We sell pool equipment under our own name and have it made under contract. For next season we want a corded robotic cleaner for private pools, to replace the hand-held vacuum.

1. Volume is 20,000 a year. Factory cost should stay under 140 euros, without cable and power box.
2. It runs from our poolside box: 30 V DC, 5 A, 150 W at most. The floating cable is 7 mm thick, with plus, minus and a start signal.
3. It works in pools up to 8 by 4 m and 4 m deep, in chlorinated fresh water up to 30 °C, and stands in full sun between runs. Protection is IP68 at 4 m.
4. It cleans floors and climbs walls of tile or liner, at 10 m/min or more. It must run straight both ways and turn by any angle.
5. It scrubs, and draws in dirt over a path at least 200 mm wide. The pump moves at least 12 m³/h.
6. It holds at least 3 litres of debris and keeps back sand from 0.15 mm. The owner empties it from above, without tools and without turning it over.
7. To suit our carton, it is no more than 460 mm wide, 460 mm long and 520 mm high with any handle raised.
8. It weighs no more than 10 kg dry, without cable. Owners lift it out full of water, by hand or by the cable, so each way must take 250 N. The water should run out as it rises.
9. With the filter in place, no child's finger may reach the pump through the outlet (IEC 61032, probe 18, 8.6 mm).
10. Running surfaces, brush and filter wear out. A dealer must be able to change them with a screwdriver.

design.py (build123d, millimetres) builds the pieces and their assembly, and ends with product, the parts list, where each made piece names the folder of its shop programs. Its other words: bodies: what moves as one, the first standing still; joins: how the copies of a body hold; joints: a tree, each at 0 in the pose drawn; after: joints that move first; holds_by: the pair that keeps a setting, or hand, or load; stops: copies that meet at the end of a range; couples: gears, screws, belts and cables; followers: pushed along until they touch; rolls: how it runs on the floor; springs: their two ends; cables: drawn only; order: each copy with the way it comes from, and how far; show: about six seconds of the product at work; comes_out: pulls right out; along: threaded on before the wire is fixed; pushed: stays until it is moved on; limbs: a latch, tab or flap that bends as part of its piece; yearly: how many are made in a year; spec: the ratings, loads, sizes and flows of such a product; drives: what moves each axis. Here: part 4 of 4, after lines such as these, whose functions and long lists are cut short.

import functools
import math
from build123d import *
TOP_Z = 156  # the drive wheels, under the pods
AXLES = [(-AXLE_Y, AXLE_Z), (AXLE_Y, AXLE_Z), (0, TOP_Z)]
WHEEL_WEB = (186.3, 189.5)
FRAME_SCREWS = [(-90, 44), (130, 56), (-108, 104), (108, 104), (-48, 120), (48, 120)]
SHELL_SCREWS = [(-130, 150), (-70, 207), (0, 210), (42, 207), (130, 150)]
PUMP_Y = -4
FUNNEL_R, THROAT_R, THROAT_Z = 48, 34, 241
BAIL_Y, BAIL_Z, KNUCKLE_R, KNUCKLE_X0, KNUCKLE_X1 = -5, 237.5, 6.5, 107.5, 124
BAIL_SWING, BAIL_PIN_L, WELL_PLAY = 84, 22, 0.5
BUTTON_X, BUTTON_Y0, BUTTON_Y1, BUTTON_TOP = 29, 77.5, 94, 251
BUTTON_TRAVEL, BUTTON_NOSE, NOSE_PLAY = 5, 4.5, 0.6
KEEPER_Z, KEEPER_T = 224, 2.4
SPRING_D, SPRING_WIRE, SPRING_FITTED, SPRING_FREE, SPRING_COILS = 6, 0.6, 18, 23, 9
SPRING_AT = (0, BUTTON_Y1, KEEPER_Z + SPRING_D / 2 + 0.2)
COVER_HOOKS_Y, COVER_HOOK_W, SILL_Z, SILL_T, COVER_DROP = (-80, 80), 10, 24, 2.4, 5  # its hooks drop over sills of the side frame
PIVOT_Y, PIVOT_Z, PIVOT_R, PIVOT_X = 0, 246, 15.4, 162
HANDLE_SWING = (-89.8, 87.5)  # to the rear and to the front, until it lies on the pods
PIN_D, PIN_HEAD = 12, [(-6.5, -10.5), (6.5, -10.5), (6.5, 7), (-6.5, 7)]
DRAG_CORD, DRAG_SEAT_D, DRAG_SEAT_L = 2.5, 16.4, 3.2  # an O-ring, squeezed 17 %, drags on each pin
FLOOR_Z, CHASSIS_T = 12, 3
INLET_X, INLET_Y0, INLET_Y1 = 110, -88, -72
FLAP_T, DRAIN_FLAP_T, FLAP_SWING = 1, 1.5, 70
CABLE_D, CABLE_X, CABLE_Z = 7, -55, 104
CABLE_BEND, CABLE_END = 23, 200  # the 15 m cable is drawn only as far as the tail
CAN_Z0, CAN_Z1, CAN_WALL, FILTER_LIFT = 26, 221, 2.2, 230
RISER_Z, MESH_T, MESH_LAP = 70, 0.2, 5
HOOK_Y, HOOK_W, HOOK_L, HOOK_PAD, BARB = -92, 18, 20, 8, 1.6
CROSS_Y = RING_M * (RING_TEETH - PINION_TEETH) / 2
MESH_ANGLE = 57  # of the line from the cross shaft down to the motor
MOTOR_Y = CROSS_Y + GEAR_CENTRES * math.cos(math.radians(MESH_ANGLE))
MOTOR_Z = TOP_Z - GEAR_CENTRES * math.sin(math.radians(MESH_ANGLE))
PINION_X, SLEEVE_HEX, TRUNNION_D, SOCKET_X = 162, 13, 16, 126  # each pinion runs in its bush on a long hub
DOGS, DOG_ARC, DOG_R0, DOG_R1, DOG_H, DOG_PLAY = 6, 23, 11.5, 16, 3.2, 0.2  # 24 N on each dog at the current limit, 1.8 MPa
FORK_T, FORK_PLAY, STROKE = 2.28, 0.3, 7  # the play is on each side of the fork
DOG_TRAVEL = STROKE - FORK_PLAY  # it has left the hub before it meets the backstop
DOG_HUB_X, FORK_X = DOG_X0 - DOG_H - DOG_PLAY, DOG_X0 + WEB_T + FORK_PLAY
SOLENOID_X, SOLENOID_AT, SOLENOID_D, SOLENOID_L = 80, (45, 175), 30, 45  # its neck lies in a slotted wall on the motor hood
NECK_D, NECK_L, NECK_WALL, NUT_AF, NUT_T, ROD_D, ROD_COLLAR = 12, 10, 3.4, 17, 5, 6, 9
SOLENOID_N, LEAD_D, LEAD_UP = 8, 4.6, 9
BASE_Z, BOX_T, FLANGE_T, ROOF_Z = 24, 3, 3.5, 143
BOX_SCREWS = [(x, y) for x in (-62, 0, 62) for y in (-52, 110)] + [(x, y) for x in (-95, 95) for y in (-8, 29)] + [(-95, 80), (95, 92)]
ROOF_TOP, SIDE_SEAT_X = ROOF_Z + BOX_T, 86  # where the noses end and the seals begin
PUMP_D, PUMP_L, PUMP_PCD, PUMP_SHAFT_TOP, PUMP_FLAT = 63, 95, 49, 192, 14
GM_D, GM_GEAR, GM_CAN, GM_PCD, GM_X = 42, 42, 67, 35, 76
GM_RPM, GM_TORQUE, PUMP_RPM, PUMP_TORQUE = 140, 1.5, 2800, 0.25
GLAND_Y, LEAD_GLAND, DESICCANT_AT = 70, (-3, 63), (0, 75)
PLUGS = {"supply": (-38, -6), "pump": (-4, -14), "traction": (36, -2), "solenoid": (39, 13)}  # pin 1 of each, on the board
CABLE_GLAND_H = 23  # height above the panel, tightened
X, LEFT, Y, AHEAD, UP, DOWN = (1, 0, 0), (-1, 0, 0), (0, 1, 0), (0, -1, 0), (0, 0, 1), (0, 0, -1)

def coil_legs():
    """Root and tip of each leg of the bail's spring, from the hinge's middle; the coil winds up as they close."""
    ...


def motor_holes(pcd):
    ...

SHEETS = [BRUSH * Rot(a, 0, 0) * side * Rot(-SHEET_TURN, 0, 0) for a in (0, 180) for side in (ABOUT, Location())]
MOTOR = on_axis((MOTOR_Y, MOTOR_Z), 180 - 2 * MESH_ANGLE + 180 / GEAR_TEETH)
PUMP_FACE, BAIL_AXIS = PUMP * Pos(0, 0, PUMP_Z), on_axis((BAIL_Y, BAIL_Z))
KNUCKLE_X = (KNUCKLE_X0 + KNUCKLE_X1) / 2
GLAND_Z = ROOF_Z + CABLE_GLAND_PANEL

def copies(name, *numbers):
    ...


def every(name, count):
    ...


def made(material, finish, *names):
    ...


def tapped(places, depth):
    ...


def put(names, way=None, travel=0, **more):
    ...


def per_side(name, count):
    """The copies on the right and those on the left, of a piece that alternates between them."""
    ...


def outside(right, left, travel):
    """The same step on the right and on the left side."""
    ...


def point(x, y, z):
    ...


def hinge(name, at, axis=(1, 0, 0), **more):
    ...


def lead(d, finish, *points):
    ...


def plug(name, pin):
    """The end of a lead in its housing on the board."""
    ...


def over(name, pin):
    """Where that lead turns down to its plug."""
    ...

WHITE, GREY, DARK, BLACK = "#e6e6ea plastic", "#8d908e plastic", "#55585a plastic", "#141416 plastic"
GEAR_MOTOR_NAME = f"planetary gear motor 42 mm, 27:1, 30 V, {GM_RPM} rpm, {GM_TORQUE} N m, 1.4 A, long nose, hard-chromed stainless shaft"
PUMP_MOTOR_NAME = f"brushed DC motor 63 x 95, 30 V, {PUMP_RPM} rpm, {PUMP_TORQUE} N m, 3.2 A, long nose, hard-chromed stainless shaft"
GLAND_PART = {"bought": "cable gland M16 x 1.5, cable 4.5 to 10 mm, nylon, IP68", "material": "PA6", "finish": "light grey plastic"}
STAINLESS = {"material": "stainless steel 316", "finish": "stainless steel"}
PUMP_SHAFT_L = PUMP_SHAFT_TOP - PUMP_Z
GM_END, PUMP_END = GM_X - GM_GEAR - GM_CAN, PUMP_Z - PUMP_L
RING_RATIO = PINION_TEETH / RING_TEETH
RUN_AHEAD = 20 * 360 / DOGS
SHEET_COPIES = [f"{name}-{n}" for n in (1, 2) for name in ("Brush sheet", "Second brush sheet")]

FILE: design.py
SOLENOID_NAME = f"tubular push solenoid {SOLENOID_D} x {SOLENOID_L}, 30 V, 0.33 A, {STROKE} mm stroke, {SOLENOID_N} N over its 4 N return spring, potted IP68, stainless, M{NECK_D} x 1 neck with nut"
LEAD_Z = SOLENOID_AT[1] + LEAD_UP
COIL_TIPS = [list((BAIL_AXIS * Pos(KNUCKLE_X, 0, 0) * Pos(tip)).position) for root, tip in coil_legs()]

product = {
    "name": "Robotic pool cleaner",
    "yearly": 20000,
    "pieces": {
        **made("ASA", WHITE, "Front shell", "Rear shell", "Lid", "Lid bail", "Outlet bezel", "Handle front", "Handle rear", "Button keeper", "Outlet grid"),
        **made("ASA", GREY, "Right pod", "Left pod", "Right track cover", "Left track cover"),
        **made("ASA", "#6b6d6c plastic", "Handle cap"),
        **made("PC", "#26272b plastic", "Window"),
        **made("PC", "clear", "Canister cover"),
        **made("PP-GF30", GREY, "Chassis"),
        **made("PP-GF30", BLACK, "Right side frame", "Left side frame", "Motor hood", "Motor base", "Impeller", "Backstop"),
        **made("PP", DARK, "Canister", "Flow guide"),
        **made("PBT-GF30", DARK, "Sliding dog"),
        **made("PP", "#dcdde0 plastic", "Brush core"),
        **made("acetal (POM)", BLACK, "Road wheel", "Drive wheel", "Brush end"),
        **made("acetal (POM)", DARK, "Button"),
        **made("acetal (POM)", WHITE, "Gear", "Cross gear", "Dog hub", "Pinion", "Steering pinion", "Pivot pin"),
        **made("HDPE", WHITE, "Bush"),
        **made("TPE", "black rubber", "Track"),  # 65 Shore A, to grip wet tile and liner
        **made("TPE", BLACK, "Hub cap"),  # 90 Shore A
        **made("TPE", "black rubber", "Hook skin"),  # 45 Shore A, of a grade that bonds to PP
        **made("TPE", "#94979a plastic", "Brush sheet", "Second brush sheet"),  # 45 Shore A, so that under water the fins leave the weight on the tracks
        **made("foam", "white foam", "Handle float", "Nose float"),
        **made("rubber EPDM", "black rubber", "Inlet flap", "Drain flap"),
        **made("fabric", "white fabric", "Rear mesh", "Front mesh", "Side mesh"),  # polyester, 100 micron
        **made("galvanised steel DX51D", "zinc steel", "Motor bracket"),
        **made("aluminium 5052-H32", "aluminium", "Pump plate"),
        **made("stainless steel 316", "stainless steel", "Cross shaft", "Brush axle", "Seal strap", "Trim weight", "Cable clamp", "Shift fork"),
        **made("stainless steel 304", "stainless steel", "Button spring", "Bail spring"),  # 316 wire in a salt-water pool
        **made("FR4", "green", "Control board"),
        **{f"{name} screw": {"bought": "TAPPING 4.2x13", **STAINLESS} for name in ("Frame", "Trim", "Block", "Carrier", "Wheel", "Cover", "Guide", "Grid", "Shell", "Keeper", "Lid", "Pod", "Clamp", "Backstop")},
        **{f"{name} screw": {"bought": "TAPPING 2.9x9.5", **STAINLESS} for name in ("Board", "Handle", "Flap")},
        "Base screw": {"bought": "TAPPING 4.2x19", **STAINLESS},
        "Plate screw": {"bought": "ISO10642 M4x10", **STAINLESS},  # with a locking patch
        "Motor screw": {"bought": "ISO7045 M4x8", **STAINLESS},  # with a locking patch
        "Shaft screw": {"bought": "ISO7045 M4x10", **STAINLESS},  # with a locking patch
        **{f"{name} washer": {"bought": "large washer ISO7093 M4, 12 x 1, A4", **STAINLESS, "grams": 0.8} for name in ("Wheel", "Axle", "Trim")},
        "Flap washer": {"bought": "ISO7089 M3", **STAINLESS},
        "Cross pin": {"bought": "grooved pin ISO 8740 3 x 14, A4", **STAINLESS, "grams": 0.8},
        "Bail pin": {"bought": f"grooved pin ISO 8745 3 x {BAIL_PIN_L}, A4", **STAINLESS, "grams": 1.2},
        "Shaft seal": {"bought": "rotary shaft seal 8 x 22 x 7, pressure type for 3 bar, NBR, stainless spring", "material": "rubber NBR", "finish": "black rubber", "grams": 5.1},
        "O-ring": {"bought": "O-ring 185 x 3, NBR", "material": "rubber NBR", "finish": "black rubber", "grams": 5},
        "Drag ring": {"bought": f"ORING {PIN_D}x{DRAG_CORD}", "material": "rubber EPDM", "finish": "black rubber"},
        "Cable sleeve": {"bought": "moulded-on anchor and bend sleeve of the floating cable, 7 mm", "material": "PVC", "finish": "light grey rubber", "grams": 5},
        "Gland body": {**GLAND_PART, "grams": 3.3, "threads": [{"male": True, "d": 16, "pitch": 1.5, "from": [0, 0, 1], "to": [0, 0, -7]}]},
        "Gland seal": {**GLAND_PART, "material": "rubber NBR", "finish": "black rubber", "grams": 1},
        "Gland dome nut": {**GLAND_PART, "grams": 2.1},
        "Gland locknut": {**GLAND_PART, "grams": 1.3, "threads": [{"male": False, "d": 16, "pitch": 1.5, "from": [0, 0, -2], "to": [0, 0, -7]}]},
        "Desiccant": {"bought": "silica gel sachet 10 g", "material": "fabric", "finish": "white fabric", "grams": 10},
        "Solenoid": {"bought": SOLENOID_NAME, **STAINLESS, "grams": 165, "threads": [{"male": True, "d": NECK_D, "pitch": 1, "from": [0, 0, 1], "to": [0, 0, NECK_L]}]},
        "Solenoid plunger": {"bought": SOLENOID_NAME, **STAINLESS, "grams": 30, "threads": tapped([(0, 0, FORK_X - SOLENOID_X)], 10)},
        "Solenoid nut": {"bought": SOLENOID_NAME, **STAINLESS, "grams": 5, "threads": [{"male": False, "d": NECK_D, "pitch": 1, "from": [0, 0, 0], "to": [0, 0, NUT_T]}]},
        "Gear motor": {"bought": GEAR_MOTOR_NAME, "material": "steel and zinc", "finish": "steel", "grams": 640, "threads": tapped([(*at, 0) for at in motor_holes(GM_PCD)], 8)},
        "Gear motor shaft": {"bought": GEAR_MOTOR_NAME, **STAINLESS, "grams": 23},
        "Pump motor": {"bought": PUMP_MOTOR_NAME, "material": "steel and zinc", "finish": "blackened steel", "grams": 1150, "threads": tapped([(*at, 0) for at in motor_holes(PUMP_PCD)], 8)},
        "Pump shaft": {"bought": PUMP_MOTOR_NAME, **STAINLESS, "grams": 27, "threads": tapped([(0, 0, PUMP_SHAFT_L)], 10)},
    },
    "bodies": {
        "frame": ["Chassis-1"],
        "traction": ["Gear motor shaft-1", "Gear-1", "Cross pin-1"],
        "cross shaft": ["Cross shaft-1", "Cross gear-1", "Dog hub-1", "Pinion-1"],
        "steering": ["Steering pinion-1"],
        "dog": ["Sliding dog-1"],
        "shift": ["Solenoid plunger-1", "Shift fork-1", "Shaft screw-4"],
        "right drive wheel": ["Drive wheel-1"],
        "left drive wheel": ["Drive wheel-2"],
        "right front wheel": ["Road wheel-1", "Hub cap-1"],
        "brush": ["Road wheel-2", "Hub cap-2", "Wheel washer-2", "Axle washer-1", *every("Shaft screw", 2), "Brush axle-1", *every("Brush core", 3), *every("Brush end", 2), *SHEET_COPIES],  # with the left front wheel
        "right rear wheel": ["Road wheel-3", "Hub cap-3"],
        "left rear wheel": ["Road wheel-4", "Hub cap-4"],
        "impeller": ["Pump shaft-1", "Impeller-1", "Shaft screw-3"],
        "handle": ["Handle front-1", "Handle rear-1", *every("Handle cap", 2), *every("Handle float", 2), *every("Pivot pin", 2), *every("Handle screw", 6)],
        "button": ["Button-1"],
        "filter": ["Lid-1", "Window-1", "Outlet bezel-1", "Canister cover-1", *every("Lid screw", 4), "Canister-1", "Rear mesh-1", "Front mesh-1", *every("Side mesh", 2), *every("Hook skin", 2), "Inlet flap-1",
                   *copies("Flap washer", 5, 6, 7), *copies("Flap screw", 5, 6, 7), *every("Bail pin", 2), "Bail spring-1"],
        "bail": ["Lid bail-1"],
    },
    "joins": [
        *[[c, "Motor hood-1", "press"] for c in every("Shaft seal", 4)],
        ["Cross pin-1", "Gear motor shaft-1", "press"], *[[c, "Lid-1", "press"] for c in every("Bail pin", 2)],
        *[[f"Hub cap-{n}", f"Road wheel-{n}", "press"] for n in (1, 2, 3, 4)],
        *[[s, c, "snap"] for s in SHEET_COPIES for c in every("Brush core", 3)],
        ["Window-1", "Lid-1", "glue"], ["Outlet bezel-1", "Lid-1", "weld"],
        ["Canister-1", "Canister cover-1", "snap"],
        *[["Canister-1", c, "overmould"] for c in ("Rear mesh-1", "Front mesh-1", "Side mesh-1", "Side mesh-2")],
        *[[c, "Canister-1", "overmould"] for c in every("Hook skin", 2)],
    ],
    "joints": [
        hinge("traction", (GM_X, MOTOR_Y, MOTOR_Z)),
        hinge("cross shaft", (0, CROSS_Y, TOP_Z)),
        hinge("steering", (-PINION_X, CROSS_Y, TOP_Z)),
        {"name": "shift", "type": "slide", "on": "frame", "moves": "shift", "at": point(-SOLENOID_X, *SOLENOID_AT), "axis": list(LEFT), "range": [0, STROKE]},
        {"name": "dog", "type": "slide", "on": "steering", "moves": "dog", "at": point(-FORK_X, CROSS_Y, TOP_Z), "axis": list(LEFT), "range": [-DOG_PLAY, DOG_TRAVEL + DOG_PLAY]},
        *[hinge(name, (side * WHEEL_WEB[0], *at)) for at, names in zip(AXLES, (("right front wheel", "brush"), ("right rear wheel", "left rear wheel"), ("right drive wheel", "left drive wheel"))) for side, name in zip((1, -1), names)],
        hinge("impeller", (0, PUMP_Y, ROOF_TOP), UP),
        hinge("handle", (0, PIVOT_Y, PIVOT_Z), range=list(HANDLE_SWING), holds_by=["Drag ring-1", "Pivot pin-1"]),
        {"name": "button", "type": "slide", "on": "frame", "moves": "button", "at": point(0, BUTTON_Y1, KEEPER_Z), "axis": list(Y), "range": [0, BUTTON_TRAVEL]},
        {"name": "filter", "type": "slide", "on": "frame", "moves": "filter", "at": point(0, HOOK_Y, CAN_Z1), "axis": list(UP), "range": [0, FILTER_LIFT], "comes_out": True, "holds_by": "hand",
         "after": {"button": BUTTON_TRAVEL, "handle": HANDLE_SWING[0], "bail": BAIL_SWING}},
        {**hinge("bail", (0, BAIL_Y, BAIL_Z), range=[0, BAIL_SWING], holds_by=["Button-1", "Lid bail-1"], after={"button": BUTTON_TRAVEL}), "on": "filter"},
    ],
    "stops": [
        *[{"joint": "handle", "at": at, "between": [half, "Right pod-1"]} for at, half in zip(HANDLE_SWING, ("Handle rear-1", "Handle front-1"))],
        *[{"joint": "button", "at": at, "between": ["Button-1", "Rear shell-1"]} for at in (0, BUTTON_TRAVEL)],
        *[{"joint": "shift", "at": at, "between": ["Solenoid plunger-1", "Solenoid-1"]} for at in (0, STROKE)],
        {"joint": "filter", "at": 0, "between": ["Lid-1", "Front shell-1"]},
        *[{"joint": "bail", "at": at, "between": ["Lid bail-1", "Lid-1"]} for at in (0, BAIL_SWING)],
    ],
    "couples": [
        {"follows": "cross shaft", "drive": "traction", "ratio": -1, "between": ["Cross gear-1", "Gear-1"]},
        {"follows": "right drive wheel", "drive": "cross shaft", "ratio": RING_RATIO, "between": ["Drive wheel-1", "Pinion-1"]},
        {"follows": "left drive wheel", "drive": "steering", "ratio": RING_RATIO, "between": ["Drive wheel-2", "Steering pinion-1"]},
        *[{"follows": name, "drive": f"{side} drive wheel", "between": [f"Road wheel-{n}", f"Drive wheel-{t}"], "belt": f"Track-{t}"}
          for name, side, n, t in (("right front wheel", "right", 1, 1), ("brush", "left", 2, 2), ("right rear wheel", "right", 3, 1), ("left rear wheel", "left", 4, 2))],
    ],
    "followers": [{"joint": "dog", "between": ["Sliding dog-1", "Shift fork-1"], "pushed": True},
                  {"joint": "steering", "between": ["Sliding dog-1", "Dog hub-1"], "pushed": True}],
    # The drain flaps bend likewise, outward, when the robot is lifted from the water; they are drawn stiff
    "limbs": [{"name": "inlet flap", "of": "Inlet flap-1", "box": [[-INLET_X - 3, INLET_Y0 - 3, -1], [INLET_X + 3, INLET_Y1 - 1, FLAP_T + 1]], "at": point(0, INLET_Y1 - 1, RISER_Z + FLAP_T), "axis": list(LEFT), "range": [0, FLAP_SWING]}],
    "springs": [{"copy": "Button spring-1", "from": ["button", point(*SPRING_AT)], "to": ["frame", point(0, BUTTON_Y1 + SPRING_FITTED, SPRING_AT[2])]},
                {"copy": "Bail spring-1", "from": ["filter", COIL_TIPS[0]], "to": ["bail", COIL_TIPS[1]]}],
    "drives": [
        {"joint": "traction", "by": ["Gear motor-1", "Gear motor shaft-1"], "rated": GM_TORQUE, "peak": 1.3 * GM_TORQUE, "speed": 6 * GM_RPM},  # the bridge's current limit spares the pinions
        {"joint": "impeller", "by": ["Pump motor-1", "Pump shaft-1"], "rated": PUMP_TORQUE, "peak": 1.5 * PUMP_TORQUE, "speed": 6 * PUMP_RPM},
        {"joint": "shift", "by": ["Solenoid-1", "Solenoid plunger-1"], "rated": SOLENOID_N, "peak": SOLENOID_N, "speed": 100},
    ],
    # It runs on its two tracks, not on the wheels, and all four wheels are driven through them
    "rolls": {"along": list(AHEAD), "wheels": [["brush", "Road wheel-2"], ["left rear wheel", "Road wheel-4"], ["right front wheel", "Road wheel-1"], ["right rear wheel", "Road wheel-3"]], "driven_by": "brush"},
    # One rail: 30 V DC, 5 A, from the poolside control box (left out) through the floating cable to J1 and a 7 A fuse; its third core carries the start command.
    # Gear motor: 1.4 A, 1.8 A limit, DRV8870 bridge, two 0.34 mm2 leads from J2. Pump motor: 3.2 A, eased back to 2.5 A while the gear motor draws over 1.4 A, low-side MOSFET with a flyback diode, two 1 mm2 leads from J3.
    # Solenoid: 0.33 A while it turns, low-side MOSFET with a flyback diode, its own two-core lead through the second gland to J4.
    # 3.3 V, 10 mA from the board's regulator feeds the controller and the tilt sensor, both on the board. Two shunts sense the motors' currents, the pump's through an amplifier.
    # Pump plate and walls pass the block's 30 W to the pool water. The controller stops both motors in air, or when the board's thermistor reads 70 C.
    # The leads are 80 longer than drawn, so that the base can be lowered to unplug them
    "cables": [
        lead(CABLE_D, "light grey rubber", ((CABLE_X, GLAND_Y, ROOF_Z - 12), UP), ((CABLE_X, GLAND_Y, GLAND_Z + 24), UP), ((CABLE_X, GLAND_Y + CABLE_BEND, GLAND_Z + 24 + CABLE_BEND), Y),
             ((CABLE_X, GLAND_Y + 2 * CABLE_BEND, GLAND_Z + 24), DOWN), ((CABLE_X, GLAND_Y + 2 * CABLE_BEND, CABLE_Z + CABLE_BEND), DOWN), ((CABLE_X, GLAND_Y + 3 * CABLE_BEND, CABLE_Z), Y), ((CABLE_X, CABLE_END, CABLE_Z), Y)),
        *[lead(2.2, colour, ((CABLE_X, GLAND_Y + 2.3 * (pin - 1), ROOF_Z - 12), DOWN), ((CABLE_X, GLAND_Y - 8 + 3 * (pin - 1), 88), DOWN), over("supply", pin), plug("supply", pin))
          for pin, colour in enumerate(("red rubber", "black rubber", "yellow rubber"))],
        lead(LEAD_D, "black rubber", ((SOLENOID_L + 4 - SOLENOID_X, SOLENOID_AT[0], LEAD_Z), X), ((LEAD_GLAND[0], LEAD_GLAND[1], GLAND_Z + CABLE_GLAND_H - 2), DOWN), ((*LEAD_GLAND, ROOF_Z - 9), DOWN)),
        *[lead(1.4, colour, ((LEAD_GLAND[0] + 1.6 * pin - 0.8, LEAD_GLAND[1], ROOF_Z - 9), DOWN), ((LEAD_GLAND[0] + 2 * pin, LEAD_GLAND[1] + 14, ROOF_Z - 19), Y), ((LEAD_GLAND[0] + 4 + 2 * pin, MOTOR_Y + 29, MOTOR_Z + 10), DOWN),
               ((PLUGS["solenoid"][0] - 6 + 2 * pin, MOTOR_Y + 26, 72), DOWN), over("solenoid", pin), plug("solenoid", pin))
          for pin, colour in enumerate(("red rubber", "black rubber"))],
        *[lead(1.6, colour, ((GM_END - 3, MOTOR_Y + 2.4, MOTOR_Z + side * GM_D / 3), Y), ((GM_END - 4, MOTOR_Y + 30 + side * 2, MOTOR_Z - 14 + side * 8), DOWN), ((-10, MOTOR_Y + 26 + side * 2, 66), X),
               ((PLUGS["traction"][0] - 12, MOTOR_Y + 4 + side * 2, 66), X), over("traction", pin), plug("traction", pin))
          for pin, side, colour in ((0, -1, "red rubber"), (1, 1, "black rubber"))],
        *[lead(2.2, colour, ((side * PUMP_D / 3, PUMP_Y + 2.4, PUMP_END - 2.5), Y), ((side * PUMP_D / 3, PUMP_Y + 25, PUMP_END - 2.5), Y), ((side * PUMP_D / 3, PUMP_Y + 36, 52), UP), over("pump", pin), plug("pump", pin))
          for pin, side, colour in ((0, 1, "red rubber"), (-1, -1, "black rubber"))],
    ],
    "order": [
        put("Chassis-1"),
        put("Trim weight-1", UP, 230), put(every("Trim washer", 2), UP, 220), put(every("Trim screw", 2), UP, 230),
        put(every("Drain flap", 2), Y, 10), put(every("Flap washer", 4), Y, 10), put(every("Flap screw", 4), Y, 15),
        put("Cable sleeve-1", Y, 15), put("Cable clamp-1", path=[[0, 0.6, 19], [0, 15, 0]]), put(every("Clamp screw", 2), Y, 20),
        {"group": "block", "steps": [
            put("Motor hood-1"),
            *[step for n in (1, 2) for step in (put([f"Gland {part}-{n}" for part in ("body", "seal", "dome nut")], UP, 30), put(f"Gland locknut-{n}", DOWN, 120))],
            {"group": "gear motor", "steps": [put("Motor bracket-1"), put(["Gear motor-1", "Gear motor shaft-1"], LEFT, 60), put(every("Motor screw", 4), X, 15)]},
            put("@gear motor", path=[[-39, 0, 0], [0, 0, -120]]), put(copies("Carrier screw", 5, 6, 7, 8), DOWN, 120),
            {"group": "pump motor", "steps": [put("Pump plate-1"), put(["Pump motor-1", "Pump shaft-1"], DOWN, 70), put(every("Plate screw", 4), UP, 15)]},
            put("@pump motor", DOWN, 170), put(every("Carrier screw", 4), DOWN, 130),
            *[put(f"Shaft seal-{n}", way, 50) for n, way in ((1, X), (3, X), (2, UP), (4, UP))],  # greased, over a sleeve that covers the shaft's flat or cross hole
            put("Gear-1", X, 25), put("Cross pin-1", (MOTOR * Pos(0, 0, 1)).position - MOTOR.position, 45),
            put("Seal strap-1", UP, 40), put("Impeller-1", UP, 30), put("Shaft screw-3", UP, 25),
            put("Flow guide-1", UP, 50), put(every("Guide screw", 2), UP, 80), put("Outlet grid-1", UP, 15), put("Grid screw-1", UP, 30)]},
        put("@block", UP, 230), put(every("Block screw", 4), UP, 230),
        # the cable's anchor stays outside the tub, so the cable goes through wall and gland and gets its plug before the base shuts the block, through the hatch
        {"group": "base", "steps": [put("Motor base-1"), put("O-ring-1", UP, 15), put("Desiccant-1", UP, 20), put("Control board-1", UP, 15), put(every("Board screw", 4), UP, 15)]},
        put("@base", DOWN, 40), put(every("Base screw", len(BOX_SCREWS)), DOWN, 30),
        put("Backstop-1", path=[[8, 0, 0], [0, 0, 130]]), put(every("Backstop screw", 2), LEFT, 25),
        {"group": "clutch", "steps": [put("Dog hub-1"), put("Sliding dog-1", LEFT, 15)]},
        put("@clutch", UP, 130), put("Cross gear-1", path=[[0, *polar(8, 180 - MESH_ANGLE)], [0, 0, 130]]),
        {"group": "right frame", "steps": [put("Right side frame-1"), put("Bush-1", LEFT, 20)]},
        put("@right frame", X, 40), put(per_side("Frame screw", len(FRAME_SCREWS))[0], X, 60),
        {"group": "brush", "steps": [
            put("Brush axle-1"), put("Brush core-2", X, 220), put("Brush core-3", X, 130), put("Brush core-1", LEFT, 150),
            *[put(name, Plane(p).z_dir, 20) for name, p in zip(SHEET_COPIES, SHEETS)],
            *outside("Brush end-1", "Brush end-2", 60), put("Axle washer-1", X, 10), put("Shaft screw-2", X, 20)]},
        put("@brush", path=[[-25, 0, 0], [0, -120, -40]]),
        {"group": "left frame", "steps": [put("Left side frame-1"), put("Bush-2", X, 20)]},
        put("@left frame", LEFT, 60), put(per_side("Frame screw", len(FRAME_SCREWS))[1], LEFT, 60),
        put("Steering pinion-1", LEFT, 85), put("Cross shaft-1", X, 360), put("Pinion-1", X, 55),
        {"group": "shifter", "steps": [put(["Solenoid-1", "Solenoid plunger-1", "Solenoid nut-1"]), put("Shift fork-1", LEFT, 10), put("Shaft screw-4", LEFT, 15)]},
        put("@shifter", UP, 110),  # it hangs on its lead until now; its nut is tightened from above
        *outside(["Drive wheel-1", *copies("Road wheel", 1, 3)], ["Drive wheel-2", *copies("Road wheel", 2, 4)], 50),
        *outside(*per_side("Wheel washer", 3), 15),
        *outside(copies("Wheel screw", 1, 2, 4), ["Shaft screw-1", *copies("Wheel screw", 3, 5)], 25),
        *outside(*per_side("Hub cap", 2), 15),
        put(every("Track", 2), in_place="wound"),  # stretched over the wheels by hand
        *[put(f"{name} track cover-1", path=[[0, 0, COVER_DROP], [side * 55, 0, 0]]) for name, side in (("Right", 1), ("Left", -1))], *outside(*per_side("Cover screw", 2), 25),
        {"group": "rear shell", "steps": [put("Rear shell-1"), put("Button-1", path=[[0, BUTTON_TRAVEL - 0.2, 0], [0, 0, -140]]), put("Button spring-1", DOWN, 120), put("Button keeper-1", DOWN, 120), put(every("Keeper screw", 2), DOWN, 120)]},
        put("@rear shell", UP, 150),
        {"group": "front shell", "steps": [put("Front shell-1"), put("Nose float-1", Y, 40)]}, put("@front shell", AHEAD, 170),
        *outside(*per_side("Shell screw", len(SHELL_SCREWS)), 60),
        *outside("Right pod-1", "Left pod-1", 95), put(every("Pod screw", 2), UP, 60),
        {"group": "filter", "steps": [
            put("Lid-1"), put("Window-1", UP, 20), put("Outlet bezel-1", UP, 25),
            put("Bail spring-1", UP, 20), put("Lid bail-1", UP, 25), *outside("Bail pin-1", "Bail pin-2", 30),
            put("Canister cover-1", DOWN, 30), put(every("Lid screw", 4), DOWN, 40),
            {"group": "canister", "steps": [
                put(["Rear mesh-1", "Front mesh-1", *every("Side mesh", 2)]), put("Canister-1", DOWN, 200),  # it is moulded round them
                *outside("Hook skin-1", "Hook skin-2", 20),  # moulded on in a second shot
                put("Inlet flap-1", UP, 160), put(copies("Flap washer", 5, 6, 7), UP, 160), put(copies("Flap screw", 5, 6, 7), UP, 165)]},
            put("@canister", DOWN, 35)]},
        put("@filter", UP, FILTER_LIFT, aside={"Button-1": [0, BUTTON_TRAVEL - 0.2, 0]}),
        *outside("Drag ring-1", "Drag ring-2", 10), *outside("Pivot pin-1", "Pivot pin-2", 25),
        {"group": "handle rear", "steps": [put("Handle rear-1"), put(every("Handle float", 2), AHEAD, 45), put(every("Handle cap", 2), AHEAD, 45)]},
        put("@handle rear", Y, 40), put("Handle front-1", AHEAD, 50),
        put(every("Handle screw", 2), AHEAD, 30), put(copies("Handle screw", 3, 4, 5, 6), Y, 45),
    ],
    "show": [
        {"move": {"traction": -RUN_AHEAD, "impeller": 2160, "inlet flap": FLAP_SWING}, "seconds": 1.5, "steady": True},
        {"move": {"shift": STROKE}, "seconds": 1.6, "steady": True},
        {"move": {"traction": -RUN_AHEAD - 360, "impeller": 2880}, "seconds": 0.5, "steady": True},
        {"move": {"shift": 0}, "seconds": 1.6, "steady": True},
        {"move": {"traction": -360, "impeller": 5040}, "seconds": 1.5, "steady": True},
        {"move": {"handle": HANDLE_SWING[0], "inlet flap": 0}, "seconds": 0.8},
        {"move": {"button": BUTTON_TRAVEL}, "seconds": 0.3},
        {"move": {"bail": BAIL_SWING}, "seconds": 0.3},
        {"move": {"filter": FILTER_LIFT}, "seconds": 1},
        {"move": {"filter": 0}, "seconds": 0.8},
        {"move": {"bail": 0}, "seconds": 0.4},
        {"move": {"button": 0, "handle": 0}, "seconds": 0.8},
    ],
    "spec": {
        "size": [410, 420, None], "volts": 30, "watts": 150,
        "ip": 68,  # IPX8, to 4 m; the maker gives no figure for dust
        "grams": 9000,
        "flows": [{"of": "water", "bar": 0.05, "in": point(0, (INLET_Y0 + INLET_Y1) / 2, FLOOR_Z + 2), "out": point(0, PUMP_Y + THROAT_R - 8, THROAT_Z + 3), "open": {"inlet flap": FLAP_SWING}}],
        "loads": [{"on": "Handle front-1", "newtons": 250, "way": list(UP), "at": point(0, -5, 452)},  # lifted out of the pool, full of water
                  {"on": "Cable clamp-1", "newtons": 250, "way": list(Y)},  # or hauled out by its cable
                  {"in": "Motor hood-1", "bar": 0.4}],  # at 4 m; it presses from outside
    },
}
